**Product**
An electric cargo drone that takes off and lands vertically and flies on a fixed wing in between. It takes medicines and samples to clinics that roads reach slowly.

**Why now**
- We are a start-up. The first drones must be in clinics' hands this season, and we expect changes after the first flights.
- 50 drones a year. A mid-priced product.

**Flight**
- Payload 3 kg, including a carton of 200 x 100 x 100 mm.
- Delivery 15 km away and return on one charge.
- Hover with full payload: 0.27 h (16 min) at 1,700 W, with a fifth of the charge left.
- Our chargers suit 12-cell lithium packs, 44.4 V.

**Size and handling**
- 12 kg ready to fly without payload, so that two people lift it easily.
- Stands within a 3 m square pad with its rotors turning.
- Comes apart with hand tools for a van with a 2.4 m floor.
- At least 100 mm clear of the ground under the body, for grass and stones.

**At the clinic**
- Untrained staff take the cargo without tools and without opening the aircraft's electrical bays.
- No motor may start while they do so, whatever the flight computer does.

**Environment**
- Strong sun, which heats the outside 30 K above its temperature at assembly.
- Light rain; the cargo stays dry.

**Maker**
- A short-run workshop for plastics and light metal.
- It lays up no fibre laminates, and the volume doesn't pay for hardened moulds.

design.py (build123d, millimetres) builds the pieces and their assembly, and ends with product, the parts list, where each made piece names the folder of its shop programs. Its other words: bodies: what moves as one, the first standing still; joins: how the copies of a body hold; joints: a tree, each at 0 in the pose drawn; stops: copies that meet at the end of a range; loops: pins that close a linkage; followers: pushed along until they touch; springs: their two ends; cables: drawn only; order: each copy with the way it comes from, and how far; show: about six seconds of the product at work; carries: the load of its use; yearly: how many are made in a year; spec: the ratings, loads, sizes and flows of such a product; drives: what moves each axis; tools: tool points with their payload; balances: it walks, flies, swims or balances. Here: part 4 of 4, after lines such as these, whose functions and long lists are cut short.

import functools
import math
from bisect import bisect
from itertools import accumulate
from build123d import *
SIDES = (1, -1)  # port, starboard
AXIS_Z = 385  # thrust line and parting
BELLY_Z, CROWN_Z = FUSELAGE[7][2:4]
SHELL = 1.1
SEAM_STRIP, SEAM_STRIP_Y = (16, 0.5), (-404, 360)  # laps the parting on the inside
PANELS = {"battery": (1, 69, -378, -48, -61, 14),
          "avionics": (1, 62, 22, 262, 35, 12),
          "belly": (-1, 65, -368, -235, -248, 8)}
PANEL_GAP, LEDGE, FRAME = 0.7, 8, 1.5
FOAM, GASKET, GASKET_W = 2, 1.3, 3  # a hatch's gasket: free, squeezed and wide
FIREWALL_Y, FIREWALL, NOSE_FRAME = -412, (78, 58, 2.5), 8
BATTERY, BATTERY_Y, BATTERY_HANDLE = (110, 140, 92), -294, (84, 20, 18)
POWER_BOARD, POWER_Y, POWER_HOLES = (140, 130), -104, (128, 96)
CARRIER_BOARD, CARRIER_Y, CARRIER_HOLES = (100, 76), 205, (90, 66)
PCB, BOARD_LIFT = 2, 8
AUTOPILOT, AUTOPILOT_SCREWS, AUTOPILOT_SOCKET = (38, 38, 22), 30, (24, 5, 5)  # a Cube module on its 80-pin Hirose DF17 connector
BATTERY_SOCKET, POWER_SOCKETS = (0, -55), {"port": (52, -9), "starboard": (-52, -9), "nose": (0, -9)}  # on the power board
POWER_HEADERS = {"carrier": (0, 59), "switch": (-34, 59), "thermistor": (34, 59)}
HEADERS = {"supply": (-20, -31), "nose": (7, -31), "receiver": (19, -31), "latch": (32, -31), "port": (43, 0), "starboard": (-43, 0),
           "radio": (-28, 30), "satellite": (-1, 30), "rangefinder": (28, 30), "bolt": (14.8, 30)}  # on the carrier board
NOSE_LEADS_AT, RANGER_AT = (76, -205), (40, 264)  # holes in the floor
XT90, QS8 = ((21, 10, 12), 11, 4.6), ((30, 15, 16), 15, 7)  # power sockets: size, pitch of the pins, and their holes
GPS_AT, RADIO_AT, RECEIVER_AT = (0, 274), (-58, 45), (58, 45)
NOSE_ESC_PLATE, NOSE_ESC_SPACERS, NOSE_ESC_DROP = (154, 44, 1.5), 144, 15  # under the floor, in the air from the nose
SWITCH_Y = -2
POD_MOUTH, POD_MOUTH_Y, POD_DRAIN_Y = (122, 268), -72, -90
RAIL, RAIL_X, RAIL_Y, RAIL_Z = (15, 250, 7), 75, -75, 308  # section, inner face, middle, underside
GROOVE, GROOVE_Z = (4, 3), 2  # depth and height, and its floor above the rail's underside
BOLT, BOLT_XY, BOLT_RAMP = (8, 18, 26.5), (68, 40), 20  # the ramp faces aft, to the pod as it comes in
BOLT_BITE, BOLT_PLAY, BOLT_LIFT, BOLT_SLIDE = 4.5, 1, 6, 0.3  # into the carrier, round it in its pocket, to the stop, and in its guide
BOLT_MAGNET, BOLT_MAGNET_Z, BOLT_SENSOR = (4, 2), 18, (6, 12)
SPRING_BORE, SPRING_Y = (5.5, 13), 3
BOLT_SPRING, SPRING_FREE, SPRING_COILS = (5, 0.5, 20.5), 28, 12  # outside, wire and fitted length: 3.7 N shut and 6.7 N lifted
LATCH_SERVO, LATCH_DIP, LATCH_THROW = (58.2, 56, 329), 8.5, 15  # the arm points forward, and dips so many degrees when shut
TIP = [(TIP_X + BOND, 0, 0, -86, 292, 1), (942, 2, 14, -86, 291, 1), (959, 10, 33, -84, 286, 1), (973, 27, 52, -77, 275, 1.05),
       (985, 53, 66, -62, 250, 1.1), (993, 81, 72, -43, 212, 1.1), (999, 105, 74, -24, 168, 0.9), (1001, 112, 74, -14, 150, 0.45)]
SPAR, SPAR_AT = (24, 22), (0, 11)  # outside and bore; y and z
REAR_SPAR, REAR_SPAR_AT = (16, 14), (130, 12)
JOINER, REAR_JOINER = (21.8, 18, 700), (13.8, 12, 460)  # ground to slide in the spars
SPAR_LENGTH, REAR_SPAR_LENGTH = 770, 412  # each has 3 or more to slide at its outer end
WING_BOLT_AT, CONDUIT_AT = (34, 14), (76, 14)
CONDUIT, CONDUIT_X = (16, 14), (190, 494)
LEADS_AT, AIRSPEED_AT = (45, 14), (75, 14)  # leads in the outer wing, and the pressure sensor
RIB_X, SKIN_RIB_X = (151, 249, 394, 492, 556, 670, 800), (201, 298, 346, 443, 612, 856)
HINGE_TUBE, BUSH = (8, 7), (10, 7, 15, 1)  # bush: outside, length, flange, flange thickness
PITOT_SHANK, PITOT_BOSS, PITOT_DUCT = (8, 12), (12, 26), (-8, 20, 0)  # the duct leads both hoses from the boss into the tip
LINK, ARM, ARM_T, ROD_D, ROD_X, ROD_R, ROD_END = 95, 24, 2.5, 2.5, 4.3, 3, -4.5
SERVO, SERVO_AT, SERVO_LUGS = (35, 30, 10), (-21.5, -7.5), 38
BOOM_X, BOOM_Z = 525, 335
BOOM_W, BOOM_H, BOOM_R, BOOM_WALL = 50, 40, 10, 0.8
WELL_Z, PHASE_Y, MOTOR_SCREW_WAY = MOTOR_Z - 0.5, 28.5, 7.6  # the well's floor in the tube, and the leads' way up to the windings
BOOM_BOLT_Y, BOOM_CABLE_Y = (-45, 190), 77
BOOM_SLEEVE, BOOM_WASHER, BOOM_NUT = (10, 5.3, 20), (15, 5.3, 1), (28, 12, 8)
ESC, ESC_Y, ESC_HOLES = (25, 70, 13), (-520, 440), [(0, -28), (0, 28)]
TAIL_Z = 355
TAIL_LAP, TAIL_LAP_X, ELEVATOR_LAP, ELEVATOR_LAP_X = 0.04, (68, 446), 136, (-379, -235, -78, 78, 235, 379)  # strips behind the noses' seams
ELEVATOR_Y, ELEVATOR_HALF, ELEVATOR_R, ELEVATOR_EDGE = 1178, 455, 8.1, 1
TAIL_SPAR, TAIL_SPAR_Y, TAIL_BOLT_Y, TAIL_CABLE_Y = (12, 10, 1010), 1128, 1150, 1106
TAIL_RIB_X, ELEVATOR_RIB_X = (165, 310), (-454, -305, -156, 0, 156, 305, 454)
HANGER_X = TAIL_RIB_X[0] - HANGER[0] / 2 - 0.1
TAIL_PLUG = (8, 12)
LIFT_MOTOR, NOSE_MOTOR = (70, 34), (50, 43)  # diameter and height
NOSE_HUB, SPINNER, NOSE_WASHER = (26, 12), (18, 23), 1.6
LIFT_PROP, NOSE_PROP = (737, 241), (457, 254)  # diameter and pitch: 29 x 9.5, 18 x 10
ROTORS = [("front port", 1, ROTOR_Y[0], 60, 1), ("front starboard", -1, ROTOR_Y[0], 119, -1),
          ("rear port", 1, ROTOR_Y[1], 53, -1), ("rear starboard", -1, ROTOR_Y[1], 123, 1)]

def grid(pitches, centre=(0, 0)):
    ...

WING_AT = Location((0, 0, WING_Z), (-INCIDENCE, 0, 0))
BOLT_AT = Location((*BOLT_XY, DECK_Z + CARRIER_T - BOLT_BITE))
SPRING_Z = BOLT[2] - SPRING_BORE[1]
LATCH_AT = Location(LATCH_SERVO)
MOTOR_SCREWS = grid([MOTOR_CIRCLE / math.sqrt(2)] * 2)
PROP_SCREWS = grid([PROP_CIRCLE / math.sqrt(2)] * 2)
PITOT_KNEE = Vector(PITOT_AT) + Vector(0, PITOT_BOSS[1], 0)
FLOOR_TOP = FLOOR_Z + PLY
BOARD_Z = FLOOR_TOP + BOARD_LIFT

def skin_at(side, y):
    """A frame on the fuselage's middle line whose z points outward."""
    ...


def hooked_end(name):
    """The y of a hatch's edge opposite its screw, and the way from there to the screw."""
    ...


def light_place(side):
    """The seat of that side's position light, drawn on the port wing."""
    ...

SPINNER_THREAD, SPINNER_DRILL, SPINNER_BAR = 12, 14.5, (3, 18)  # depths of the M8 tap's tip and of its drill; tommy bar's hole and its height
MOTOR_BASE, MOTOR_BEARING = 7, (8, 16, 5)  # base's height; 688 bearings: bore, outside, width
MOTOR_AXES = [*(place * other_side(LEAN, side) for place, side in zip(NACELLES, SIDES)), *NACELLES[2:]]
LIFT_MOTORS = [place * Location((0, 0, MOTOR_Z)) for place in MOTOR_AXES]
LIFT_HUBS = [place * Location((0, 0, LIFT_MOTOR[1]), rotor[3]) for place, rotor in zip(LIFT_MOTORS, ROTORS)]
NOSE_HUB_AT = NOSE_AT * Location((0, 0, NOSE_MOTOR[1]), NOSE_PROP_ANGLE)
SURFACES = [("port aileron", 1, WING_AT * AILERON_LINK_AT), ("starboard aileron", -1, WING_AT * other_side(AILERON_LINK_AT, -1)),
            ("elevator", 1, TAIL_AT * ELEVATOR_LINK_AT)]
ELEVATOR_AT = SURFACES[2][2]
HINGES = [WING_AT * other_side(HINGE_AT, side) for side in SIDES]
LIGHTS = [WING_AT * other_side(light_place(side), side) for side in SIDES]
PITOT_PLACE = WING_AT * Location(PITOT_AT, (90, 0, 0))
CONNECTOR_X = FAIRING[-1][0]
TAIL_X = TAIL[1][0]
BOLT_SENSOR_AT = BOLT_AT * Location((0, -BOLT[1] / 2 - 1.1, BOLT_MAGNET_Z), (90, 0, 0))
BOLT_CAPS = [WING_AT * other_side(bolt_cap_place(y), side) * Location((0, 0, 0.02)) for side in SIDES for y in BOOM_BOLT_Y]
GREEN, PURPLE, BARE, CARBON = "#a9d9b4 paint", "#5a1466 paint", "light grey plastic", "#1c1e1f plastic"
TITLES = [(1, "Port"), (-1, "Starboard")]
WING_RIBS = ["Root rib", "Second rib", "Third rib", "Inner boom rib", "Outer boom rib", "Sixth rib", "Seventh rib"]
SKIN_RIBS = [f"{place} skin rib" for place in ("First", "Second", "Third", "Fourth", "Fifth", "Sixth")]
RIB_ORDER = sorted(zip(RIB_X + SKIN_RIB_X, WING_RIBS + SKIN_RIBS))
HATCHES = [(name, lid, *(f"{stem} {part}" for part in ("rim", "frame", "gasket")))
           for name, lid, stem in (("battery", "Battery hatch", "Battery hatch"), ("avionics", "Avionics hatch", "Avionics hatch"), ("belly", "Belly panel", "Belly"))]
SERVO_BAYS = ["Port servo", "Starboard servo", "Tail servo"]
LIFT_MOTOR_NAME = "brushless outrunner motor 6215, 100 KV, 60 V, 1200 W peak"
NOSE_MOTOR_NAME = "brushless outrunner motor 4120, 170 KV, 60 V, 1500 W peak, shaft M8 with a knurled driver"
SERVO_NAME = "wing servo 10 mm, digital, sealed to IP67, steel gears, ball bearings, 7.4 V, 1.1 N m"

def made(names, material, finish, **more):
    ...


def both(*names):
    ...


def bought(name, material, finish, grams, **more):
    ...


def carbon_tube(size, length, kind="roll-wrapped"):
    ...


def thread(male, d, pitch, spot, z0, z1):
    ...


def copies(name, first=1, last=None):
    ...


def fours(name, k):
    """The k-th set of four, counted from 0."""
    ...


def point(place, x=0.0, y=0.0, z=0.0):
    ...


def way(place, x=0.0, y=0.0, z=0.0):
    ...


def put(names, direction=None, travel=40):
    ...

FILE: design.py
def group(name, *steps):
    return {"group": name, "steps": list(steps)}


ABOVE, BELOW, AHEAD, BEHIND = [0, 0, 1], [0, 0, -1], [0, -1, 0], [0, 1, 0]
WING_UP, MOTOR_UP = way(WING_AT, z=1), [way(axis, z=1) for axis in MOTOR_AXES]
MOTOR_THREADS = [thread(False, 4, 0.7, spot, 0, MOTOR_BASE) for spot in MOTOR_SCREWS]

pieces = {
    **made(["Lower shell", "Upper shell", "Battery hatch", "Avionics hatch", "Belly panel", *both("upper skin", "lower skin"),
            "Upper tail skin", "Lower tail skin", "Elevator skin"], "ABS", GREEN),
    **made(["Pod tub", "Pod deck"], "ABS", PURPLE),
    **made([*both("front fairing", "rear fairing", "aileron", "tip", "tail cone", "aileron spar", "front nacelle"), "Rear nacelle", "Fin",
            "Leg socket", "Tail end rib", "Elevator horn", *(f"{bay} cover" for bay in SERVO_BAYS)], "PA12", GREEN),
    **made(["Battery hatch frame", "Avionics hatch frame", "Belly frame", "Battery hatch rim", "Avionics hatch rim", "Belly rim", "Nose frame", "Battery stop",
            "Pod carrier", "Pod lid", "Nut block", *both("hardpoint"), "Boom block", "Cover pad", "Plug holder", "Servo rib", "Elevator hinge", "Latch body",
            *both("inner nose strip", "outer nose strip"), "Tail nose strip", "Elevator nose strip", "Front pod strip", "Rear pod strip"], "PA12", BARE),
    **made(["Front bulkhead", "Main bulkhead", "Rear bulkhead", "Floor", "Side frame", "Front former", "Rear former"], "plywood", "plywood"),
    **made([*WING_RIBS, *SKIN_RIBS, "Inner tail rib", "Outer tail rib", "Tail web", "Elevator rib"], "ABS", "white plastic"),
    **made(["Aileron tube"], "aluminium 6063-T6", "black anodised"),
    **made(["Bolt spring"], "stainless steel 304", "stainless steel"),
    **made(["Boom tube", "Leg"], "aluminium 6063-T6", GREEN),
    **made(["Controller cover"], "aluminium 6061-T6", GREEN),
    **made(["Firewall", "Motor seat", "Propeller plate", "Pod rail", "Latch bolt"], "aluminium 6061-T6", "black anodised"),
    **made(["Controller plate"], "aluminium 6061-T6", "aluminium"),
    **made(["Motor bridge"], "aluminium 5052-H32", "aluminium"),
    **made(["Boom nut"], "aluminium 6061-T6", "aluminium", threads=[thread(False, 5, 0.8, (0, 0), 0, BOOM_NUT[2])]),
    **made(["Spinner nut"], "aluminium 6061-T6", "aluminium", threads=[thread(False, 8, 1.25, (0, 0), 0, SPINNER_THREAD)]),
    **made(["Conduit"], "PC", "clear"),
    **made(["Pushrod"], "stainless steel 304", "stainless steel"),
    **made(["Power board", "Carrier board"], "FR4", "green"),
    "Joiner": carbon_tube(JOINER, JOINER[2], "ground and chamfered"),
    "Rear joiner": carbon_tube(REAR_JOINER, REAR_JOINER[2], "ground and chamfered"),
    "Main spar": carbon_tube(SPAR, SPAR_LENGTH),
    "Rear spar": carbon_tube(REAR_SPAR, REAR_SPAR_LENGTH),
    "Tail spar": carbon_tube(TAIL_SPAR, TAIL_SPAR[2]),
    "Elevator tube": carbon_tube(HINGE_TUBE, 2 * ELEVATOR_HALF + 16),
    "Hinge bush": bought("flanged polymer plain bearing 8 x 10 x 7", "acetal (POM)", "dark grey plastic", 0.4),
    "Cable bush": bought("flanged nylon bush for a hole of 10, bore 8.4", "PA6", "black plastic", 0.2),
    "Seam strip": bought(f"ABS strip {SEAM_STRIP[0]} x {SEAM_STRIP[1]}", "ABS", "white plastic", 7, flexible=True),
    "Lift stator": bought(LIFT_MOTOR_NAME, "aluminium and silicon steel", "black anodised", 115, threads=MOTOR_THREADS),
    "Lift windings": bought(LIFT_MOTOR_NAME, "copper", "copper", 60),
    "Lift bearing": bought(LIFT_MOTOR_NAME, "bearing steel", "steel", 4),
    "Lift bell": bought(LIFT_MOTOR_NAME, "aluminium, steel and magnets", "dark grey anodised", 100,
                        threads=[thread(False, 3, 0.5, spot, LIFT_MOTOR[1], LIFT_MOTOR[1] - 7) for spot in PROP_SCREWS]),
    "Nose stator": bought(NOSE_MOTOR_NAME, "aluminium and silicon steel", "black anodised", 115, threads=MOTOR_THREADS),
    "Nose windings": bought(NOSE_MOTOR_NAME, "copper", "copper", 55),
    "Nose bearing": bought(NOSE_MOTOR_NAME, "bearing steel", "steel", 4),
    "Nose bell": bought(NOSE_MOTOR_NAME, "aluminium, steel and magnets", "black anodised", 110,
                        threads=[thread(True, 8, 1.25, (0, 0), NOSE_MOTOR[1] + NOSE_HUB[1] - 3, NOSE_MOTOR[1] + NOSE_HUB[1] + NOSE_WASHER + 8)]),
    **{f"{name.capitalize()} propeller": bought(f"carbon propeller {LIFT_PROP[0] / 25.4:.3g} x {LIFT_PROP[1] / 25.4:.2g}, {'anticlockwise' if hand > 0 else 'clockwise'}",
                                                "carbon fibre laminate", CARBON, 85)
       for name, *_, hand in ROTORS},
    "Nose propeller": bought(f"carbon propeller {NOSE_PROP[0] / 25.4:.2g} x {NOSE_PROP[1] / 25.4:.2g}", "carbon fibre laminate", CARBON, 48),
    "Speed controller": bought("brushless speed controller 60 V, 60 A, potted, with settable current limit, bus capacitors, opto-isolated input and active braking",
                               "aluminium and epoxy", "black anodised", 60, threads=[thread(False, 3, 0.5, spot, 0, 6) for spot in ESC_HOLES]),
    "Servo case": bought(SERVO_NAME, "aluminium", "red anodised", 25),
    "Servo arm": bought(SERVO_NAME, "steel and aluminium", "black anodised", 3),
    "Rod retainer": bought("push-on retaining washer for 2.5 mm rod", "stainless spring steel 301", "stainless steel", 0.1),
    "Battery": bought("lithium battery pack 12S, 44.4 V, 13 Ah, 15 C, with handle, 200 A fuse, thermistor and a protection board at its charging port",
                      "lithium polymer cells", "dark grey plastic", 3100),
    "Battery strap": bought("hook-and-loop cinch strap 20 x 550", "fabric", "black fabric", 9, flexible=True),
    **{gasket_: bought("self-adhesive soft EPDM foam tape 3 x 2, semi-closed cells, 4 kPa", "foam", "black rubber", grams)
       for gasket_, grams in (*((row[-1], 1) for row in HATCHES), ("Lid gasket", 1), *((f"{bay} gasket", 0.3) for bay in SERVO_BAYS))},
    "Bolt cap": bought("rubber blanking plug for a hole of 12, sheet 0.8, head 16", "rubber EPDM", "light grey rubber", 0.4),
    "Bolt sensor": bought("potted Hall switch 6 x 12, unipolar, 30 mT, open collector, 5 V", "PBT-GF30", "black plastic", 1.5),
    "Bolt pin": {"bought": "ISO2338 3x16", "finish": "stainless steel"},
    "Bolt magnet": {"bought": "MAGNET 4x2"},
    "Lid magnet": {"bought": "MAGNET 6x3"},
    "Power socket": bought("XT90 board socket", "PA6 and brass", "yellow plastic", 7),
    "Power plug": bought("XT90 plug", "PA6 and brass", "yellow plastic", 9),
    "Battery socket": bought("QS8 board socket, 110 A and 180 A peak", "PA6 and brass", "black plastic", 18),
    "Battery plug": bought("QS8-S anti-spark plug, 110 A and 180 A peak", "PA6 and brass", "black plastic", 20),
    **dict.fromkeys(("Wing socket", "Pylon socket"), bought("sealed keyed panel socket, 2 x 80 A and 12 signal contacts of 5 A", "PA6 and brass", "black plastic", 14)),
    **dict.fromkeys(("Wing plug", "Boom plug"), bought("sealed keyed panel plug, 2 x 80 A and 12 signal contacts of 5 A", "PA6 and brass", "black plastic", 14)),
    "Tail socket": bought("keyed round socket 8 mm, 3 x 4 A", "PA6 and brass", "black plastic", 1.5),
    "Tail plug": bought("keyed round plug 8 mm, 3 x 4 A", "PA6 and brass", "black plastic", 1.5),
    "Autopilot": bought("Cube autopilot module with USB, two barometers and three inertial units on its own isolators, 5 V 2.5 W", "aluminium", "orange anodised", 35,
                        threads=[thread(False, 2.5, 0.45, spot, 0, 7) for spot in grid([AUTOPILOT_SCREWS] * 2)]),
    "Autopilot spacer": bought("aluminium round spacer M2.5 x 3, plain, outside 5", "aluminium", "aluminium", 0.1),
    "Autopilot socket": bought("board-to-board connector DF17, 80 pins", "PA6 and brass", "ivory plastic", 0.5),
    "Satellite receiver": bought("satellite receiver with compass, 5 V", "ABS", "black plastic", 33),
    "Telemetry radio": bought("telemetry radio 868 MHz with antenna, 5 V", "ABS", "blue plastic", 30),
    "Command receiver": bought("command receiver 2.4 GHz, 5 V", "ABS", "black plastic", 12),
    "Rangefinder": bought("laser rangefinder 40 m, 5 V", "ABS", "black plastic", 12),
    "Airspeed sensor": bought("differential pressure sensor, CAN, 5 V", "ABS", "black plastic", 8),
    "Pitot tube": bought("pitot-static tube 4 x 56 with collar, shank 8 and two hose nipples", "aluminium", "black anodised", 4),
    "Port light": bought("LED position light, red, 5 V 0.5 W", "PC", "#d9a0a0 plastic", 3),
    "Starboard light": bought("LED position light, green, 5 V 0.5 W", "PC", "dark green plastic", 3),
    "Arming switch": bought("key switch 12 mm, two changeover poles that break before they make, gold contacts, 1 A", "zinc", "chrome", 12, threads=[thread(True, 12, 0.75, (0, 0), 0, -10)]),
    "Switch nut": bought("panel nut M12x0.75", "brass", "nickel", 2, threads=[thread(False, 12, 0.75, (0, 0), 0, 2.5)]),
    "Board spacer": bought("aluminium round spacer M3 x 8, threaded, outside 6", "aluminium", "aluminium", 0.5, threads=[thread(False, 3, 0.5, (0, 0), 0, BOARD_LIFT)]),
    "Rail spacer": bought("aluminium round spacer M4 x 30, plain, outside 8", "aluminium", "aluminium", 2.9),
    "Plate spacer": bought("aluminium round spacer M3 x 15, threaded, outside 6", "aluminium", "aluminium", 0.9, threads=[thread(False, 3, 0.5, (0, 0), 0, NOSE_ESC_DROP)]),
    "Boom sleeve": bought("aluminium round spacer M5 x 20, plain, outside 10", "aluminium", "aluminium", 3),
    "Boom washer": bought("large or penny washer ISO7093 M5, 15 x 1, zinc steel", "zinc steel", "zinc steel", 1.2),
    "Hatch screw": bought("knurled thumb screw M4 x 10, with collar, head 16 x 9.5", "stainless steel 303", "stainless steel", 8.5, threads=[thread(True, 4, 0.7, (0, 0), 0, -10)]),
    "Wing bolt": bought("nylon thumb screw M5 x 75", "PA6", "white plastic", 4, threads=[thread(True, 5, 0.8, (0, 0), -40, -75)]),
    # Machine screws without a lock nut are set with thread lock; those of the hatches and the wing bolts have a locking patch
    **{name: {"bought": size, "finish": "stainless steel"} for name, size in {
        "Belly screw": "ISO7380 M4x10", "Firewall screw": "TAPPING 2.9x9.5", "Stop screw": "ISO7380 M3x12", "Spacer screw": "ISO7380 M3x6",
        "Board screw": "ISO7380 M3x6", "Carrier screw": "ISO7380 M3x6", "Rail bolt": "ISO10642 M4x50", "Servo screw": "TAPPING 2.2x6.5",
        "Cover screw": "TAPPING 2.2x9.5", "Boom bolt": "ISO4762 M5x30", "Autopilot screw": "ISO7380 M2.5x10", "Seat screw": "ISO10642 M3x8",
        "Motor screw": "ISO4762 M4x8", "Propeller screw": "ISO4762 M3x20", "Tail screw": "ISO4762 M4x30", "Lock nut M3": "ISO10511 M3",
        "Rail nut": "ISO10511 M4", "Rail washer": "ISO7089 M4", "Nose washer": "ISO7089 M8", "Spreader screw": "ISO7380 M3x6", "Plate screw": "ISO7380 M3x8",
        "Controller screw": "ISO7380 M3x8", "Tip screw": "TAPPING 2.2x6.5", "Hinge screw": "TAPPING 2.2x9.5", "Latch screw": "ISO10642 M3x12"}.items()},
    **{name: {"bought": size} for name, size in {"Hatch insert": "INSERT M4x6", "Tail insert": "INSERT M4x6", "Carrier insert": "INSERT M3x4",
                                                 "Seat insert": "INSERT M3x4", "Pad insert": "INSERT M3x4", "Latch insert": "INSERT M3x4", "Wing insert": "INSERT M5x7"}.items()},
}

ELEVATOR_RIBS, ELEVATOR_STRIPS = copies("Elevator rib", 1, len(ELEVATOR_RIB_X)), copies("Elevator nose strip", 1, len(ELEVATOR_LAP_X))
POD_STRIPS, FORMERS = ["Front pod strip-1", "Rear pod strip-1"], ["Front former-1", "Rear former-1"]
SURFACE_COPIES = [["Port aileron-1", "Aileron tube-1", "Hinge screw-1"], ["Starboard aileron-1", "Aileron tube-2", "Hinge screw-2"],
                  ["Elevator tube-1", *copies("Elevator skin", 1, 2), *ELEVATOR_RIBS, *ELEVATOR_STRIPS, "Elevator horn-1"]]
bodies = {"airframe": ["Lower shell-1"],
          "nose propeller": ["Nose bell-1", "Nose propeller-1", "Nose washer-1", "Spinner nut-1"],
          "pod": ["Pod carrier-1", "Pod deck-1", "Pod tub-1", *POD_STRIPS, *FORMERS, *fours("Carrier insert", 0), *fours("Carrier screw", 0),
                  "Pod lid-1", "Lid gasket-1", *copies("Lid magnet", 1, 8)],
          "latch": ["Servo arm-4"],
          "bolt": ["Latch bolt-1", "Bolt pin-1", "Bolt magnet-1"]}

joints = [{"name": "nose propeller", "type": "hinge", "on": "airframe", "moves": "nose propeller", "at": point(NOSE_HUB_AT), "axis": AHEAD},
          {"name": "latch", "type": "hinge", "on": "airframe", "moves": "latch", "at": point(LATCH_AT), "axis": way(LATCH_AT, x=-1), "range": [0, LATCH_THROW]},
          {"name": "bolt", "type": "slide", "on": "airframe", "moves": "bolt", "at": point(BOLT_AT, z=BOLT[2] / 2), "axis": ABOVE, "range": [0, BOLT_LIFT]},
          {"name": "pod", "type": "slide", "on": "airframe", "moves": "pod", "at": [0, RAIL_Y, RAIL_Z + GROOVE_Z + GROOVE[1] / 2], "axis": BEHIND, "range": [0, 280],
           "comes_out": True, "after": {"latch": LATCH_THROW}, "holds_by": ["Latch bolt-1", "Pod carrier-1"]}]
SERVO_DRIVE = {"rated": 0.4, "peak": 1.1, "speed": 400}
drives = [{"joint": "nose propeller", "by": ["Nose stator-1", "Nose bell-1"], "rated": 1.0, "peak": 1.7, "speed": 45000},
          {"joint": "latch", "by": ["Servo case-4", "Servo arm-4"], **SERVO_DRIVE}]
loops = []
for k, (name, *_, hand) in enumerate(ROTORS):
    bodies[f"{name} rotor"] = [f"Lift bell-{k + 1}", f"{name.capitalize()} propeller-1", f"Propeller plate-{k + 1}", *fours("Propeller screw", k)]
    joints.append({"name": f"{name} rotor", "type": "hinge", "on": "airframe", "moves": f"{name} rotor", "at": point(LIFT_HUBS[k]), "axis": way(LIFT_HUBS[k], z=hand)})
    drives.append({"joint": f"{name} rotor", "by": [f"Lift stator-{k + 1}", f"Lift bell-{k + 1}"], "rated": 1.6, "peak": 2.6, "speed": 24000})
for k, (name, _, link) in enumerate(SURFACES):
    throw, axis = 25 if name == "elevator" else 20, way(link, x=1)
    bodies |= {name: SURFACE_COPIES[k], f"{name} arm": [f"Servo arm-{k + 1}"], f"{name} rod": [f"Pushrod-{k + 1}", *copies("Rod retainer", 2 * k + 1, 2 * k + 2)]}
    joints += [{"name": f"{name} servo", "type": "hinge", "on": "airframe", "moves": f"{name} arm", "at": point(link, y=-LINK), "axis": axis, "range": [-throw, throw]},
               {"name": f"{name} rod", "type": "hinge", "on": f"{name} arm", "moves": f"{name} rod", "at": point(link, y=-LINK, z=ARM), "axis": axis},
               {"name": name, "type": "hinge", "on": "airframe", "moves": name, "at": point(link), "axis": axis}]
    loops.append({"between": [f"{name} rod", name], "at": point(link, z=ARM), "axis": axis})
    drives.append({"joint": f"{name} servo", "by": [f"Servo case-{k + 1}", f"Servo arm-{k + 1}"], **SERVO_DRIVE})


def joined(how, first, *others):
    return [[first, other, how] for other in others]


def twos(name, n):
    """The n-th pair, counted from 1."""
    return copies(name, 2 * n - 1, 2 * n)


def in_boom(n):
    """The numbers of the four pads in the n-th boom."""
    return 2 * n - 1, 2 * n, 2 * n + 3, 2 * n + 4


BULKHEADS = ["Front bulkhead-1", "Main bulkhead-1", "Rear bulkhead-1"]
# Radios, satellite receiver, rangefinder and airspeed sensor are "glued" by double-sided tape, and peel off
# Inserts are "pressed" in hot and hold by their knurl, retainers by their teeth, power plugs by their sprung contacts
# Hinge bushes are pressed into reamed seats, and the surface's thrust faces shut their flanges in.
# Jigs locate the plugs and sockets, the boom blocks and the motor bridges while their glue sets.
# Each wing is bonded with its own fuselage's joiners in the spars, so the two pairs of tubes have one pitch.
# Skins, ribs and the tail's web are all ABS and are cemented into one box; a bead 10 wide fills each trailing edge. The box grows 2 to 2.5 in 30 K of sun,
# and the carbon doesn't: so each tube is bonded at one rib only (a wing's root rib, the middle of tailplane and elevator), and the others slide on it.
joins = [
    *joined("glue", "Lower shell-1", "Upper shell-1", *BULKHEADS, "Nose frame-1", "Belly frame-1", *twos("Seam strip", 1)),
    *joined("glue", "Upper shell-1", *BULKHEADS, "Nose frame-1", "Battery hatch frame-1", "Avionics hatch frame-1", *twos("Seam strip", 1),
            *(f"{name}-1" for name in both("front fairing", "rear fairing"))),
    *joined("glue", "Floor-1", *BULKHEADS, *copies("Side frame", 1, 2), "Satellite receiver-1", "Telemetry radio-1", "Command receiver-1", "Rangefinder-1"),
    *(join for frame in copies("Side frame", 1, 2) for join in joined("glue", frame, "Joiner-1", "Rear joiner-1", *BULKHEADS[1:])),
    *(join for k, (_, lid, rim, frame, seal) in enumerate(HATCHES)
      for join in ([f"{rim}-1", f"{lid}-1", "glue"], [f"{seal}-1", f"{frame}-1", "glue"], [f"Hatch insert-{k + 1}", f"{frame}-1", "press"])),
    *joined("tie", "Battery-1", *copies("Battery strap", 1, 2)), *joined("tie", "Floor-1", *copies("Battery strap", 1, 2)),
    *joined("solder", "Power board-1", *copies("Power socket", 1, 3), "Battery socket-1"), ["Carrier board-1", "Autopilot socket-1", "solder"],
    *([f"Power plug-{n}", f"Power socket-{n}", "press"] for n in range(1, 4)), ["Battery plug-1", "Battery socket-1", "press"],
    *joined("glue", "Pod deck-1", "Pod tub-1", "Pod carrier-1"),
    *joined("glue", "Pod carrier-1", "Lid gasket-1", *fours("Lid magnet", 0)), *joined("glue", "Pod lid-1", *fours("Lid magnet", 1)),
    *([low, high, "magnet"] for low, high in zip(fours("Lid magnet", 0), fours("Lid magnet", 1))),
    *joined("press", "Latch body-1", *twos("Latch insert", 1)), ["Bolt sensor-1", "Latch body-1", "glue"],
    ["Bolt pin-1", "Latch bolt-1", "press"], ["Bolt magnet-1", "Latch bolt-1", "glue"],
    *(join for strip, former in zip(POD_STRIPS, FORMERS) for join in (*joined("glue", strip, "Pod deck-1", "Pod tub-1", former), ["Pod deck-1", former, "glue"])),
    *joined("press", "Pod carrier-1", *fours("Carrier insert", 0)), ["Cable bush-1", "Firewall-1", "glue"], *joined("glue", "Port tip-1", "Pitot tube-1", "Airspeed sensor-1"),
    *([f"Pad insert-{n}", f"Cover pad-{n}", "press"] for n in range(1, 9)), *([f"Boom nut-{n}", f"Boom block-{n}", "glue"] for n in range(1, 5)),
    *joined("glue", "Upper tail skin-1", "Lower tail skin-1"), *joined("glue", "Elevator skin-1", "Elevator skin-2", "Elevator horn-1"),
    *(join for name in twos("Elevator skin", 1) for join in joined("glue", name, *ELEVATOR_RIBS, *ELEVATOR_STRIPS)),
    ["Elevator tube-1", ELEVATOR_RIBS[len(ELEVATOR_RIBS) // 2], "glue"], ["Tail spar-1", "Servo rib-1", "glue"], ["Tail servo gasket-1", "Upper tail skin-1", "glue"],
    *(join for name in twos("Tail nose strip", 1) for join in joined("glue", name, "Upper tail skin-1", "Lower tail skin-1")),
    ["Tail plug-1", "Tail end rib-1", "glue"], ["Tail socket-1", "Port tail cone-1", "glue"],
    *(join for name in ("Upper tail skin-1", "Lower tail skin-1")
      for join in joined("glue", name, "Servo rib-1", *copies("Inner tail rib", 1, 2), *copies("Outer tail rib", 1, 2), *copies("Tail end rib", 1, 2))),
    *joined("glue", "Tail web-1", "Upper tail skin-1", "Lower tail skin-1", "Servo rib-1"),
    *(join for k in range(3) for join in joined("press", f"Pushrod-{k + 1}", *copies("Rod retainer", 2 * k + 1, 2 * k + 2))),
]
for n, (side, title) in enumerate(TITLES, 1):
    frame = [*(f"{name}-{n}" for _, name in RIB_ORDER), f"{title} hardpoint-1"]
    strips = [f"{title} {length} nose strip-1" for length in ("inner", "outer")]
    joins += [
        *joined("glue", f"{title} upper skin-1", f"{title} lower skin-1", *frame, *strips, f"{title} aileron spar-1"),
        *joined("glue", f"{title} lower skin-1", *frame, *strips, f"{title} aileron spar-1"),
        *joined("glue", f"Root rib-{n}", f"Main spar-{n}", f"Rear spar-{n}", f"Nut block-{n}", f"Wing plug-{n}"),
        *joined("glue", frame[-1], f"Inner boom rib-{n}", f"Outer boom rib-{n}", f"Pylon socket-{n}", *twos("Boom sleeve", n)), [f"Conduit-{n}", f"Inner boom rib-{n}", "glue"],
        [f"{title} servo gasket-1", f"{title} upper skin-1", "glue"], *joined("snap", f"{title} upper skin-1", *twos("Bolt cap", n)),
        [f"Wing insert-{n}", f"Nut block-{n}", "press"], *joined("glue", f"{title} front fairing-1", f"Wing socket-{n}", f"{title} rear fairing-1"),
        *joined("press", f"{title} aileron spar-1", *copies("Hinge bush", 2 * n - 1, 2 * n)),
        [f"{title} light-1", f"{title} tip-1", "glue"],
        *joined("glue", f"Boom tube-{n}", f"{title} front nacelle-1", f"Rear nacelle-{n}", f"Motor bridge-{n}", f"{title} tail cone-1", f"Plug holder-{n}",
                *twos("Boom block", n), *twos("Leg socket", n), *(f"Cover pad-{m}" for m in in_boom(n))),
        *([f"Leg-{m}", f"Leg socket-{m}", "glue"] for m in (2 * n - 1, 2 * n)), [f"Boom plug-{n}", f"Plug holder-{n}", "glue"], [f"Cable bush-{n + 1}", f"Motor bridge-{n}", "glue"],
        *joined("press", f"{title} front nacelle-1", *fours("Seat insert", n - 1)), [f"{title} tail cone-1", f"Fin-{n}", "glue"],
        *joined("glue", f"Elevator hinge-{n}", "Tail web-1", f"Inner tail rib-{n}"),
        *joined("press", f"Tail end rib-{n}", f"Tail insert-{n}", f"Hinge bush-{n + 4}")]


def servo_steps(k):
    up = way(SURFACES[k][2], z=1)
    return [put([f"Servo case-{k + 1}", f"Servo arm-{k + 1}"], up), put(copies("Servo screw", 2 * k + 1, 2 * k + 2), up)]


def linkage_steps(k):
    _, side, link = SURFACES[k]
    up = way(link, z=1)
    return [put(f"{SERVO_BAYS[k]} gasket-1", up), put(f"Pushrod-{k + 1}", way(link, x=side), 20), put(copies("Rod retainer", 2 * k + 1, 2 * k + 2), way(link, x=-side), 10),
            put(f"{SERVO_BAYS[k]} cover-1", up), put(fours("Cover screw", k), up)]


def wing_steps(n, side, title):
    out, inward, hinge = [side, 0, 0], [-side, 0, 0], HINGES[n - 1]
    return [
        group(f"{title} wing frame", put(f"Main spar-{n}"), put(f"Root rib-{n}", inward), put(f"Rear spar-{n}", out, 20), put(f"Nut block-{n}", out, 20),
              put(f"Wing insert-{n}", out, 20), put(f"Wing plug-{n}", out), *(put(f"{name}-{n}", out, 750) for x, name in RIB_ORDER[1:] if x < BOOM_X),
              put(f"Conduit-{n}", out, 780), put(f"{title} hardpoint-1", out, 500), *(put(f"{name}-{n}", out, 400) for x, name in RIB_ORDER if x > BOOM_X),
              put(f"Pylon socket-{n}", BELOW), put(twos("Boom sleeve", n), BELOW), put(twos("Boom washer", n), ABOVE, 70),
              *(put(f"{title} {length} nose strip-1", way(WING_AT, y=-1)) for length in ("inner", "outer"))),
        group(f"{title} aileron unit", put(f"{title} aileron spar-1"), put(f"Hinge bush-{2 * n - 1}", way(hinge, x=side), 15), put(f"Hinge bush-{2 * n}", way(hinge, x=-side), 15),
              *servo_steps(n - 1)),
        group(f"{title} tip unit", put(f"{title} tip-1"), put(f"{title} light-1", way(LIGHTS[n - 1], z=1), 20),
              *[put("Pitot tube-1", way(PITOT_PLACE, z=1)), put("Airspeed sensor-1", inward, 50)] * (side > 0)),
        group(f"{title} wing", put(f"{title} lower skin-1"), put(f"@{title} wing frame", WING_UP, 80), put(f"@{title} aileron unit", WING_UP, 80),
              put(f"{title} upper skin-1", WING_UP, 90), {"put": [f"{title} aileron-1"], "path": [way(hinge, y=9), way(hinge, z=60)]},
              put(f"Aileron tube-{n}", way(hinge, x=side), 345), put(f"Hinge screw-{n}", way(hinge, z=1)), put(f"@{title} tip unit", out, 60), put(f"Tip screw-{n}", WING_UP), *linkage_steps(n - 1))]


def motor_steps(k):
    return [put([f"Lift stator-{k + 1}", f"Lift windings-{k + 1}", *copies("Lift bearing", 2 * k + 1, 2 * k + 2), f"Lift bell-{k + 1}"], MOTOR_UP[k]),
            put(fours("Motor screw", k), way(MOTOR_AXES[k], z=-1))]


def boom_steps(n, title):
    """The boom is wired from its plug through the controllers' openings before these are covered."""
    return group(f"{title} boom", put(f"Boom tube-{n}"), {"put": [f"Plug holder-{n}"], "path": [[0, 0, -2], [0, ESC_Y[1] - BOOM_CABLE_Y, 0], [0, 0, 40]]},
                 put(f"@Block unit {2 * n - 1}", AHEAD, 630), put(f"@Block unit {2 * n}", BEHIND, 830), put(f"@Bridge unit {n}", BEHIND, 360),
                 *({"put": [f"@Pad unit {m}"], "path": [[0, -20 if m % 2 else 20, 0], [0, 0, 40]]} for m in in_boom(n)), put(f"Boom plug-{n}", ABOVE),
                 put(f"{title} front nacelle-1", AHEAD, 50), put(f"Rear nacelle-{n}", BEHIND, 380), put(f"{title} tail cone-1", BEHIND), put(f"Fin-{n}", ABOVE),
                 *[put("Tail socket-1", [-1, 0, 0], 20)] * (n == 1), put(twos("Leg socket", n), BELOW), put(twos("Leg", n), BELOW, 60),
                 *(put(names, MOTOR_UP[n - 1]) for names in (fours("Seat insert", n - 1), f"Motor seat-{n}", fours("Seat screw", n - 1))), *motor_steps(n - 1), *motor_steps(n + 1),
                 put([f"@Controller unit {n}", f"@Controller unit {n + 2}"], ABOVE), put([f"Controller screw-{m}" for m in in_boom(n)], ABOVE))


def hatch_steps(k):
    """A hatch is hooked in by its toe, swung shut and screwed down."""
    name, lid, rim, *_ = HATCHES[k]
    side, (edge, inward) = PANELS[name][0], hooked_end(name)
    ledge = skin_at(side, edge + inward * (LEDGE - 2)) * Location((0, 0, -SHELL - GASKET - FRAME), (0, 0, 90 - inward * side * 90))
    return [group(f"{lid} unit", put(f"{lid}-1"), put(f"{rim}-1", [0, 0, -side])),
            {"put": [f"@{lid} unit"], "turn": {"at": point(ledge), "axis": way(ledge, x=1), "angle": 4}, "path": [way(ledge, y=4.3, z=0.3), [0, 0, side * 80]]},
            put(f"Hatch screw-{k + 1}" if side > 0 else "Belly screw-1", [0, 0, side])]


def framed(k):
    *_, frame, seal = HATCHES[k]
    outward = [0, 0, PANELS[HATCHES[k][0]][0]]
    return group(f"{frame} unit", put(f"{frame}-1"), put(f"Hatch insert-{k + 1}", outward), put(f"{seal}-1", outward, 80))


ELEVATOR_FRAME = sorted([*zip(ELEVATOR_RIB_X, ELEVATOR_RIBS), (HANGER_X, "Elevator hinge-1"), (-HANGER_X, "Elevator hinge-2")])
order = [
    group("Nose controller unit", put("Controller plate-1"), put("Speed controller-5", ABOVE), put(twos("Spreader screw", 5), BELOW),
          put(twos("Plate spacer", 1), ABOVE), put(twos("Plate screw", 1), BELOW)),
    group("Autopilot unit", put("Carrier board-1"), put("Autopilot socket-1", ABOVE), put(fours("Autopilot spacer", 0), ABOVE), put("Autopilot-1", ABOVE),
          put(fours("Autopilot screw", 0), BELOW)),
    group("Inner frame", put("Floor-1"), put(copies("Side frame", 1, 2), ABOVE), put(BULKHEADS[1], AHEAD, 380), put(BULKHEADS[0], AHEAD, 220), put(BULKHEADS[2], BEHIND, 170),
          put("@Nose controller unit", BELOW), put(twos("Plate screw", 2), ABOVE), put("Rangefinder-1", ABOVE),
          put(copies("Board spacer", 1, 8), ABOVE), put(copies("Spacer screw", 1, 8), BELOW),
          put(twos("Battery stop", 1), ABOVE), put(fours("Stop screw", 0), ABOVE), put(fours("Lock nut M3", 0), BELOW),
          put("Power board-1", ABOVE), put([*copies("Power socket", 1, 3), "Battery socket-1"], ABOVE), put("@Autopilot unit", ABOVE), put(copies("Board screw", 1, 8), ABOVE),
          put(["Satellite receiver-1", "Telemetry radio-1", "Command receiver-1"], ABOVE, 120)),
    group("Nose drive", put("Firewall-1"), put("Cable bush-1", BEHIND), put(["Nose stator-1", "Nose windings-1", *copies("Nose bearing", 1, 2), "Nose bell-1"], AHEAD), put(fours("Motor screw", 4), BEHIND),
          put("Nose frame-1", AHEAD, 90), put(fours("Firewall screw", 0), BEHIND)),
    *(framed(k) for k in range(3)),
    group("Fuselage top", put("Upper shell-1"), put("@Battery hatch frame unit", BELOW, 130), put("@Avionics hatch frame unit", BELOW, 130),
          put("Arming switch-1", ABOVE), put("Switch nut-1", BELOW, 130)),
    *(group(f"Block unit {m}", put(f"Boom block-{m}"), put(f"Boom nut-{m}", ABOVE)) for m in range(1, 5)),
    *(group(f"Bridge unit {n}", put(f"Motor bridge-{n}"), put(f"Cable bush-{n + 1}", BELOW)) for n in (1, 2)),
    *(group(f"Pad unit {m}", put(f"Cover pad-{m}"), put(f"Pad insert-{m}", BELOW)) for m in range(1, 9)),
    *(group(f"Controller unit {m}", put(f"Controller cover-{m}"), put(f"Speed controller-{m}", BELOW), put(twos("Spreader screw", m), ABOVE)) for m in range(1, 5)),
    *(step for n, (side, title) in enumerate(TITLES, 1) for step in (*wing_steps(n, side, title), boom_steps(n, title))),
    group("Elevator frame", put("Elevator tube-1"), *(put(name, [1, 0, 0], 930) for _, name in ELEVATOR_FRAME)),
    group("Elevator", put("Elevator skin-2"), put(ELEVATOR_STRIPS, ABOVE), put("@Elevator frame", ABOVE), put("Elevator skin-1", ABOVE), put("Elevator horn-1", ABOVE)),
    group("Tail frame", put("Tail spar-1"), put("Servo rib-1", [1, 0, 0], 580),
          *(put(f"{name}-{n}", [side, 0, 0], 360) for name in ("Inner tail rib", "Outer tail rib") for n, side in enumerate(SIDES, 1)), put("Tail web-1", BEHIND),
          put(twos("Tail nose strip", 1), AHEAD), *servo_steps(2)),
    *(group(f"{title} tail end", put(f"Tail end rib-{n}"), put(f"Tail insert-{n}", [side, 0, 0]), put(f"Hinge bush-{n + 4}", [-side, 0, 0]),
            *[put("Tail plug-1", [1, 0, 0])] * (side > 0)) for n, (side, title) in enumerate(TITLES, 1)),
    group("Tailplane", put("Lower tail skin-1"), put("@Tail frame", ABOVE), put("Upper tail skin-1", ABOVE), put("@Elevator", BEHIND, 60),
          put("@Port tail end", [1, 0, 0], 70), put("@Starboard tail end", [-1, 0, 0], 70), *linkage_steps(2)),
    group("Booms and tail", put("@Tailplane"), *(step for n, (side, title) in enumerate(TITLES, 1) for step in (put(f"@{title} boom", [side, 0, 0], 60), put(f"Tail screw-{n}", [side, 0, 0], 60)))),
    *(group(name, put(strip), put(former, middle, 150)) for name, strip, former, middle in zip(("Front lap", "Rear lap"), POD_STRIPS, FORMERS, (BEHIND, AHEAD))),
    group("Lid", put("Pod lid-1"), put(fours("Lid magnet", 1), BELOW)),
    group("Pod", put("Pod carrier-1"), put(fours("Carrier insert", 0), BELOW), put("Pod deck-1", BELOW), put(fours("Carrier screw", 0), BELOW),
          put("@Front lap", BELOW), put("@Rear lap", BELOW), put("Pod tub-1", BELOW), put(fours("Lid magnet", 0), ABOVE), put("Lid gasket-1", ABOVE), put("@Lid", ABOVE)),
    group("Bolt", put("Latch bolt-1"), put("Bolt magnet-1", AHEAD), put("Bolt spring-1", ABOVE)),
    group("Latch", put("Latch body-1"), put(twos("Latch insert", 1), BELOW), {"put": ["Bolt sensor-1"], "path": [[0, -12, 0], [0, 0, 30]]}, put("@Bolt", BELOW),
          put("Bolt pin-1", [-1, 0, 0]), {"put": ["Servo case-4", "Servo arm-4"], "path": [[-6, 0, 0], [0, 0, 40]]}, put(twos("Servo screw", 4), ABOVE)),
    put("Lower shell-1"), put(twos("Seam strip", 1), ABOVE), put("@Belly frame unit", ABOVE, 90),
    put("@Latch", ABOVE, 90), put("@Inner frame", ABOVE, 90), put("@Nose drive", ABOVE, 120),
    put(fours("Rail spacer", 0), BELOW), put(copies("Pod rail", 1, 2), BELOW), put(fours("Rail bolt", 0), BELOW, 60), put(fours("Rail washer", 0), ABOVE, 100), put(fours("Rail nut", 0), ABOVE, 100),
    put(twos("Latch screw", 1), BELOW), put("@Fuselage top", ABOVE, 130), put(["Joiner-1", "Rear joiner-1"], [1, 0, 0], 500),
    *(put(name, [side, 0, 0], travel) for n, (side, title) in enumerate(TITLES, 1)
      for name, travel in ((f"{title} front fairing-1", 300), (f"{title} rear fairing-1", 300), (f"Wing socket-{n}", 220), (f"@{title} wing", 230))),
    *({"put": [f"Wing bolt-{n}"], "path": [[-side * 118, 0, 0], [0, 25, 0], [0, 0, 120]]} for n, side in enumerate(SIDES, 1)),
    put("@Booms and tail", BELOW, 250), put(fours("Boom bolt", 0), ABOVE, 100), *(put(f"Bolt cap-{n}", way(place, z=1), 20) for n, place in enumerate(BOLT_CAPS, 1)),
    put("Battery-1", ABOVE, 170), {"put": copies("Battery strap", 1, 2), "in_place": "tied"}, put([*copies("Power plug", 1, 3), "Battery plug-1"], ABOVE, 150),
    *(step for k in range(3) for step in hatch_steps(k)),
    *(put(names, MOTOR_UP[k]) for k, (name, *_) in enumerate(ROTORS) for names in (f"{name.capitalize()} propeller-1", f"Propeller plate-{k + 1}", fours("Propeller screw", k))),
    put("Nose propeller-1", AHEAD), put("Nose washer-1", AHEAD), put("Spinner nut-1", AHEAD),
    {**put("@Pod", BEHIND, 290), "aside": dict.fromkeys(bodies["bolt"], [0, 0, BOLT_BITE + 0.1])},
]

RED, BLACK, GREY = "red rubber", "black rubber", "grey rubber"
POLES = [(1, RED), (-1, BLACK)]
PLUG_TOP, BATTERY_PLUG_TOP = (BOARD_Z + PCB + size[2] + 20 for size, *_ in (XT90, QS8))
BOOM_RUN, ESC_Z, PLUG_BACK = BOOM_Z + 13, BOOM_Z + BOOM_H - 9, 14


def lead(d, finish, *points, side=1):
    """A cable in straight runs between the points, with bends of more than three diameters' radius; side -1 mirrors it."""
    points = [Vector(x * side, y, z) for x, y, z in points]
    ways = [(b - a).normalized() for a, b in zip(points, points[1:])]
    spots = [(points[0], ways[0])]
    for corner, before, after in zip(points[1:], ways, ways[1:]):
        reach = max(3.3 * d * math.tan(math.radians(before.get_angle(after)) / 2), 1.5)
        spots += [(corner - before * reach, before), (corner + after * reach, after)]
    return {"d": d, "finish": finish, "through": [["airframe", [round(v, 2) for v in at], [round(v, 4) for v in to]] for at, to in [*spots, (points[-1], ways[-1])]]}


def servo_lead(*points, side=1):
    """Three cores of 22 AWG side by side: minus, plus and signal."""
    return [lead(1.3, colour, *(Vector(spot) + Vector(k, k, k) * 0.92 for spot in points), side=side) for k, colour in ((-1, BLACK), (0, RED), (1, "yellow rubber"))]


def rising(x, y, foot, top):
    return [(x, y, foot), (x, y, top)]


def from_plug(name, pole, top):
    x, y = POWER_SOCKETS[name]
    return rising(x, POWER_Y + y + pole * XT90[1] / 2, PLUG_TOP, top)


def from_power_header(name, top):
    return rising(POWER_HEADERS[name][0], POWER_Y + POWER_HEADERS[name][1], BOARD_Z + PCB, top)


def from_header(name, top):
    return rising(HEADERS[name][0], CARRIER_Y + HEADERS[name][1], BOARD_Z + PCB, top)


def along_wing(at, offset, *xs):
    return [point(WING_AT, x, at[0] + offset[0], at[1] + offset[1]) for x in xs]


def through_conduit(contact, offset, end):
    """From a contact of the wing's plug to the lead's place in the bundle."""
    return [*along_wing(CONDUIT_AT, contact, CONNECTOR_X + PLUG_BACK, CONNECTOR_X + PLUG_BACK + 5), *along_wing(CONDUIT_AT, offset, CONDUIT_X[0] - 4, end)]


def to_pylon(contact, offset):
    """Through the conduit, and down to the same contact of the pylon's socket."""
    *run, last = through_conduit(contact, offset, CONDUIT_X[1] + 2)
    return [*run, last, *rising(BOOM_X, BOOM_CABLE_Y + contact[0], BOOM_Z + BOOM_H + PLUG_BACK, last[2])[::-1]]


def from_boom_plug(x, y, z):
    return rising(BOOM_X + x, BOOM_CABLE_Y + y, BOOM_Z + BOOM_H - PLUG_BACK, z)


def to_controller(pole, aft):
    """From the boom's plug: plus, minus, or (0) the signal."""
    face = ESC_Y[aft > 0] - aft * ESC[1] / 2
    return [*from_boom_plug(3 * pole, 13 * pole + 1.8 * aft, BOOM_RUN), (BOOM_X + 3 * pole, face - aft * 70, BOOM_RUN),
            (BOOM_X + 7 * pole, face - aft * 15, ESC_Z), (BOOM_X + 7 * pole, face, ESC_Z)]


def outboard(contact, offset, *xs):
    return [*through_conduit(contact, offset, RIB_X[4] + 10), *along_wing(LEADS_AT, (offset[0], offset[1] - 5), SKIN_RIB_X[4] - 8, *xs)]


def phases(aft):
    """Three leads from a boom's controller, under the motor's seat and up to the stator's windings."""
    sense = 1 if aft else -1
    middle, y, top = point(LIFT_MOTORS[2 * aft], 0, -sense * PHASE_Y, MOTOR_BASE + 2)
    face, low = ESC_Y[aft] + sense * ESC[1] / 2, BOOM_Z + 8
    return [[(BOOM_X + x, face, ESC_Z), (BOOM_X + x, y - sense * 100, ESC_Z), (BOOM_X + x, y - sense * 40, low),
             *rising(middle + x / 2, y + sense * on, low, top)] for x, on in ((-3.1, 0.9), (0, -1.8), (3.1, 0.9))]


# Supply rails
#   44.4 V (50.4 V full), 38 A in hover, 67 A in transition and 138 A with all five controllers at their limits: the pack gives 195 A and has a 200 A fuse;
#   an 8 AWG pair and an anti-spark QS8 plug take it to the power board, where shunts measure it and a diode clamps it.
#   Each wing (54 A at the limits): an 80 A fuse, an XT90 plug, and a 12 AWG pair through 80 A contacts at the root and the boom. Nose (30 A): a 40 A fuse and a 14 AWG pair.
#   Three 5 A regulators on the power board, each behind a fuse: 7.4 V for both ailerons (4.2 A peak), 7.4 V for elevator and latch (4.2 A peak), and 5 V.
#   A fifteen-core lead takes them to the carrier board, with the pack's voltage, current and temperature; each flight servo has its own pair of 3 A pins;
#   the latch, which moves only on the ground, has a core of its own from the elevator's rail, behind a resettable fuse and a transistor that conducts only with the key off.
#   Only the autopilot has the 5 V directly: each wing, the command receiver and the other units have it through a resettable fuse.
# Drives
#   Four lift motors: a 60 V 60 A controller each in the boom, on a 14 AWG pair from the boom's plug (27 A peak), a signal lead, and three 16 AWG phase leads.
#   Nose motor: the same controller under the floor, a signal lead from the carrier board, and three 16 AWG phase leads.
#   The windings suit propellers and pack. At full throttle on 44.4 V a lift motor (0.095 N m/A, 0.15 ohm) turns 4,000 rpm on 27 A, and the nose motor (0.056 N m/A, 0.1 ohm)
#   7,100 rpm on 27 A. For a full pack the controllers are set to limit the phase current: to 27 A (2.6 N m, 1,190 W), and in the nose to 30 A (1.7 N m, 1,410 W).
#   All five are sensorless and brake through their controllers, whose inputs are opto-isolated and pulled low on the carrier board.
#   Four servos, each with its own potentiometer and a three-core lead: the ailerons' from the wing's plug, the latch's from the carrier board,
#   and the elevator's through the port boom and the tail's connector.
# Sensors and stop
#   Satellite receiver, telemetry radio, command receiver and rangefinder on 5 V: a lead each to the carrier board. The pack's thermistor: a lead to the power board.
#   Airspeed sensor and position lights on 5 V: leads from the wing's plug; two hoses join the sensor to the pitot tube.
#   A Hall switch on 5 V reports to the carrier board that the latch's bolt is down (160 mT). On a pod that isn't home the bolt stands 4.5 higher (under 5 mT), and the autopilot won't arm.
#   The five controllers get their power through six transistors in their return. One pole of the key switch is the only feed of the gates, and nothing bridges it:
#   turned off, it cuts the motors within 0.05 s whatever the autopilot does. Its second pole tells the autopilot, and clears a flip-flop on the power board.
#   The gates are held empty until that flip-flop is set by an edge of START, which only the pilot's command gives. CUT (the pilot's stop, and before the pod is freed)
#   clears it, and it stays clear when CUT is released, the autopilot restarts or the key is turned on. The battery's plug, under a thumb screw, is the isolator for service.
#   The key's pole that feeds the motors' gates is a changeover: turned off, it feeds the gate of the latch's transistor instead, and nothing else does.
#   So neither autopilot nor pilot can free the pod while the key is on.
# The leads also have plugs at each controller, servo and wing tip, with slack to lift each out, and are tied to the side frames
cables = [
    *(lead(6.5, colour, *rising(pole * QS8[1] / 2, POWER_Y + BATTERY_SOCKET[1], BATTERY_PLUG_TOP, 424), (pole * QS8[1] / 2, BATTERY_Y + BATTERY[1] / 2, 424)) for pole, colour in POLES),
    lead(2, GREY, *from_power_header("thermistor", 430), (POWER_HEADERS["thermistor"][0], BATTERY_Y + BATTERY[1] / 2, 430)),
    *(lead(3.5, colour, *from_plug("nose", pole, 412 + 3 * pole), *rising(NOSE_LEADS_AT[0] + 2 * pole, NOSE_LEADS_AT[1], 338, 412 + 3 * pole)[::-1],
           *((56 + 2 * pole, y, 338) for y in (-250, BATTERY_Y - 6 * pole)), (ESC[1] / 2, BATTERY_Y - 6 * pole, 338)) for pole, colour in POLES),
    lead(2, GREY, *from_header("nose", 374), (30, 110, 374), (80, -30, 374), *rising(NOSE_LEADS_AT[0], NOSE_LEADS_AT[1] + 4.5, 333, 374)[::-1],
         (48, -250, 333), (48, BATTERY_Y, 333), (ESC[1] / 2, BATTERY_Y, 333)),
    *(lead(3, BLACK, (-ESC[1] / 2, BATTERY_Y - x, 338), (x - 52, BATTERY_Y - x, 338), (x - 52, -335, 338), (x, -365, 338), *rising(x, -386, 338, AXIS_Z - below),
           *((x / 2, y, AXIS_Z - below) for y in (-402, FIREWALL_Y - MOTOR_BASE - 2))) for x, below in ((-3.1, 18.4), (0, 21.1), (3.1, 18.4))),
    lead(6, GREY, *from_power_header("carrier", 382), *from_header("supply", 382)[::-1]),
    lead(3, GREY, *from_power_header("switch", 445), *rising(0, SWITCH_Y, 445, CROWN_Z - 20)),
    *servo_lead(*from_header("latch", 368), *rising(4, 115, LATCH_SERVO[2], 368)[::-1], (4, *point(LATCH_AT, y=SERVO_AT[1])[1:]), point(LATCH_AT, SERVO_AT[0] - SERVO[0] / 2, SERVO_AT[1])),
    lead(2, GREY, *from_header("bolt", 390), (16, 150, 390), *rising(14, 85, 339, 372)[::-1], (14, 15, 339), (50, 7, 332), point(BOLT_SENSOR_AT, z=BOLT_SENSOR[1] + 11),
         point(BOLT_SENSOR_AT, z=BOLT_SENSOR[1])),
    lead(2, GREY, *from_header("receiver", 370), (RECEIVER_AT[0], 120, 370), (RECEIVER_AT[0], 85, FLOOR_TOP + 4), (RECEIVER_AT[0], RECEIVER_AT[1] + 19, FLOOR_TOP + 4)),
    lead(2.5, GREY, *from_header("radio", 374), (RADIO_AT[0], CARRIER_Y + 22, 374), (RADIO_AT[0], 130, 374), (RADIO_AT[0], 90, FLOOR_TOP + 5), (RADIO_AT[0], RADIO_AT[1] + 25, FLOOR_TOP + 5)),
    lead(3, GREY, *from_header("satellite", 380), *rising(HEADERS["satellite"][0], GPS_AT[1] - 14, FLOOR_TOP + 14, 380)[::-1]),
    lead(2, GREY, *from_header("rangefinder", 376), *rising(*RANGER_AT, FLOOR_TOP + 10, 376)[::-1]),
    *servo_lead(*from_boom_plug(-4.5, 0, BOOM_Z + 7), (BOOM_X - 10, 150, BOOM_Z + 7), (BOOM_X - 10, 560, BOOM_RUN), (BOOM_X - 18, 630, BOOM_RUN), (BOOM_X - 18, 800, BOOM_RUN),
                (BOOM_X - 10, 940, TAIL_Z), (BOOM_X - 12, TAIL_CABLE_Y, TAIL_Z), (TAIL_X + TAIL_PLUG[1], TAIL_CABLE_Y, TAIL_Z)),
    *servo_lead((TAIL_X - TAIL_PLUG[1], TAIL_CABLE_Y, TAIL_Z), (120, TAIL_CABLE_Y, TAIL_Z), (40, TAIL_CABLE_Y + 6, TAIL_Z),
                point(ELEVATOR_AT, -10, TAIL_CABLE_Y + 6 - ELEVATOR_Y), point(ELEVATOR_AT, -10, SERVO_AT[1] + SERVO[1] / 2 - LINK)),
    lead(2, GREY, *outboard((0, 3.5), (0, 5.4), 866), *along_wing(AIRSPEED_AT, (9, -2), 888, TIP[0][0] - 10)),
    *(lead(3, "clear", *along_wing(AIRSPEED_AT, (-7, z), TIP[0][0] - 10, 898), *along_wing(LEADS_AT, (2.5, z + 1), 898, 940),
           *(point(WING_AT, *Vector(spot) + Vector(0, 0, z)) for spot in ((961, 40, 27), (978, 20, 52), PITOT_KNEE + Vector(PITOT_DUCT) * 1.3, PITOT_KNEE, PITOT_KNEE - Vector(0, 8, 0))))
      for z in (-1.7, 1.7)),
]
TO_LIGHT = {1: ((963, 15, 26), (977, -26, 48)), -1: ((961, 40, 26), (972, 16, 46))}
for side in SIDES:
    servo_face = lambda ahead: point(SURFACES[0][2], -32, SERVO_AT[1] - SERVO[1] / 2 - LINK - ahead)
    cables += [
        *(lead(4.5, colour, *from_plug("port", pole, 414 - 4 * pole), (48 + pole * 5.5, -75, 414 - 4 * pole), (48 + pole * 5.5, -30, 388), (48 + pole * 5.5, 25, 388),
               *along_wing(CONDUIT_AT, (-pole * 5, 0), 48 + pole * 5.5, 119), *along_wing(CONDUIT_AT, (-pole * 11, 0), CONNECTOR_X - PLUG_BACK - 4, CONNECTOR_X - PLUG_BACK), side=side)
          for pole, colour in POLES),
        lead(5, GREY, *from_header("port", 390), (36, 125, 390), *along_wing(CONDUIT_AT, (0, -4), 60, CONNECTOR_X - PLUG_BACK), side=side),
        *(lead(4.5, colour, *to_pylon((-pole * 13, 0), (-pole * 2.5, -2.4)), side=side) for pole, colour in POLES),
        lead(4, GREY, *to_pylon((0, -2), (0, 1.7)), side=side),
        *(lead(3.5, colour, *to_controller(-pole, aft), side=side) for pole, colour in POLES for aft in SIDES),
        *(lead(2, GREY, *to_controller(0, aft), side=side) for aft in SIDES),
        *(lead(3, BLACK, *run, side=side) for aft in (0, 1) for run in phases(aft)),
        *servo_lead(*outboard((3.5, 3.5), (3.6, 3.2), RIB_X[5] + 10), servo_face(15), servo_face(0), side=side),
        lead(2, GREY, *outboard((-3.5, 3.5), (-4, 3.2), 940), *(point(WING_AT, *spot) for spot in TO_LIGHT[side]),
             *(point(WING_AT * light_place(side), z=z) for z in (-15, -7)), side=side)]

LIFT = [f"{name} rotor" for name, *_ in ROTORS]

product = {
    "name": "Atva lift-and-cruise cargo drone",
    "yearly": 50,
    "pieces": pieces,
    "bodies": bodies,
    "joins": joins,
    "joints": joints,
    "loops": loops,
    "stops": [{"joint": "pod", "at": 0, "between": ["Pod carrier-1", "Pod rail-1"]}, {"joint": "bolt", "at": 0, "between": ["Bolt pin-1", "Latch body-1"]},
              {"joint": "bolt", "at": BOLT_LIFT, "between": ["Latch bolt-1", "Latch body-1"]}],
    "followers": [{"joint": "bolt", "between": ["Bolt pin-1", "Servo arm-4"], "toward": -1}],
    "springs": [{"copy": "Bolt spring-1", "from": ["bolt", point(BOLT_AT, 0, SPRING_Y, SPRING_Z)], "to": ["airframe", point(BOLT_AT, 0, SPRING_Y, SPRING_Z + BOLT_SPRING[2])]}],
    "drives": drives,  # a lift rotor hovers at 1.4 N m and 40 N, and gives 84 N at peak: twice the take-off weight in all
    "tools": [{"on": "Pod tub-1", "at": [0, POD_MOUTH_Y, 200], "payload_kg": 3}],
    "carries": [{"on": ["Pod tub-1"], "newtons": 30}],
    "balances": True,
    "cables": cables,
    "order": order,
    "show": [{"move": {"port aileron servo": 20, "starboard aileron servo": -20, "elevator servo": 25}, "seconds": 0.6},
             {"move": {"port aileron servo": -20, "starboard aileron servo": 20, "elevator servo": -25}, "seconds": 0.8},
             {"move": {**dict.fromkeys(LIFT, 1080), "port aileron servo": 0, "starboard aileron servo": 0, "elevator servo": 0}, "seconds": 1.4, "steady": True},
             {"move": {**dict.fromkeys(LIFT, 2520), "nose propeller": 2160, "port aileron servo": 12, "starboard aileron servo": -12, "elevator servo": 10}, "seconds": 1.8, "steady": True},
             {"move": {"latch": LATCH_THROW, "port aileron servo": 0, "starboard aileron servo": 0, "elevator servo": 0}, "seconds": 0.4},
             {"move": {"pod": 220}, "seconds": 1.2}],
    # Power and time are those of a hover with 3 kg, down to a reserve of a fifth. The fuselage is vented: its gaskets only shed rain.
    "spec": {"grams": 12000, "size": [2000, None, None], "volts": 44.4, "watts": 1700, "run_hours": 0.27},
}
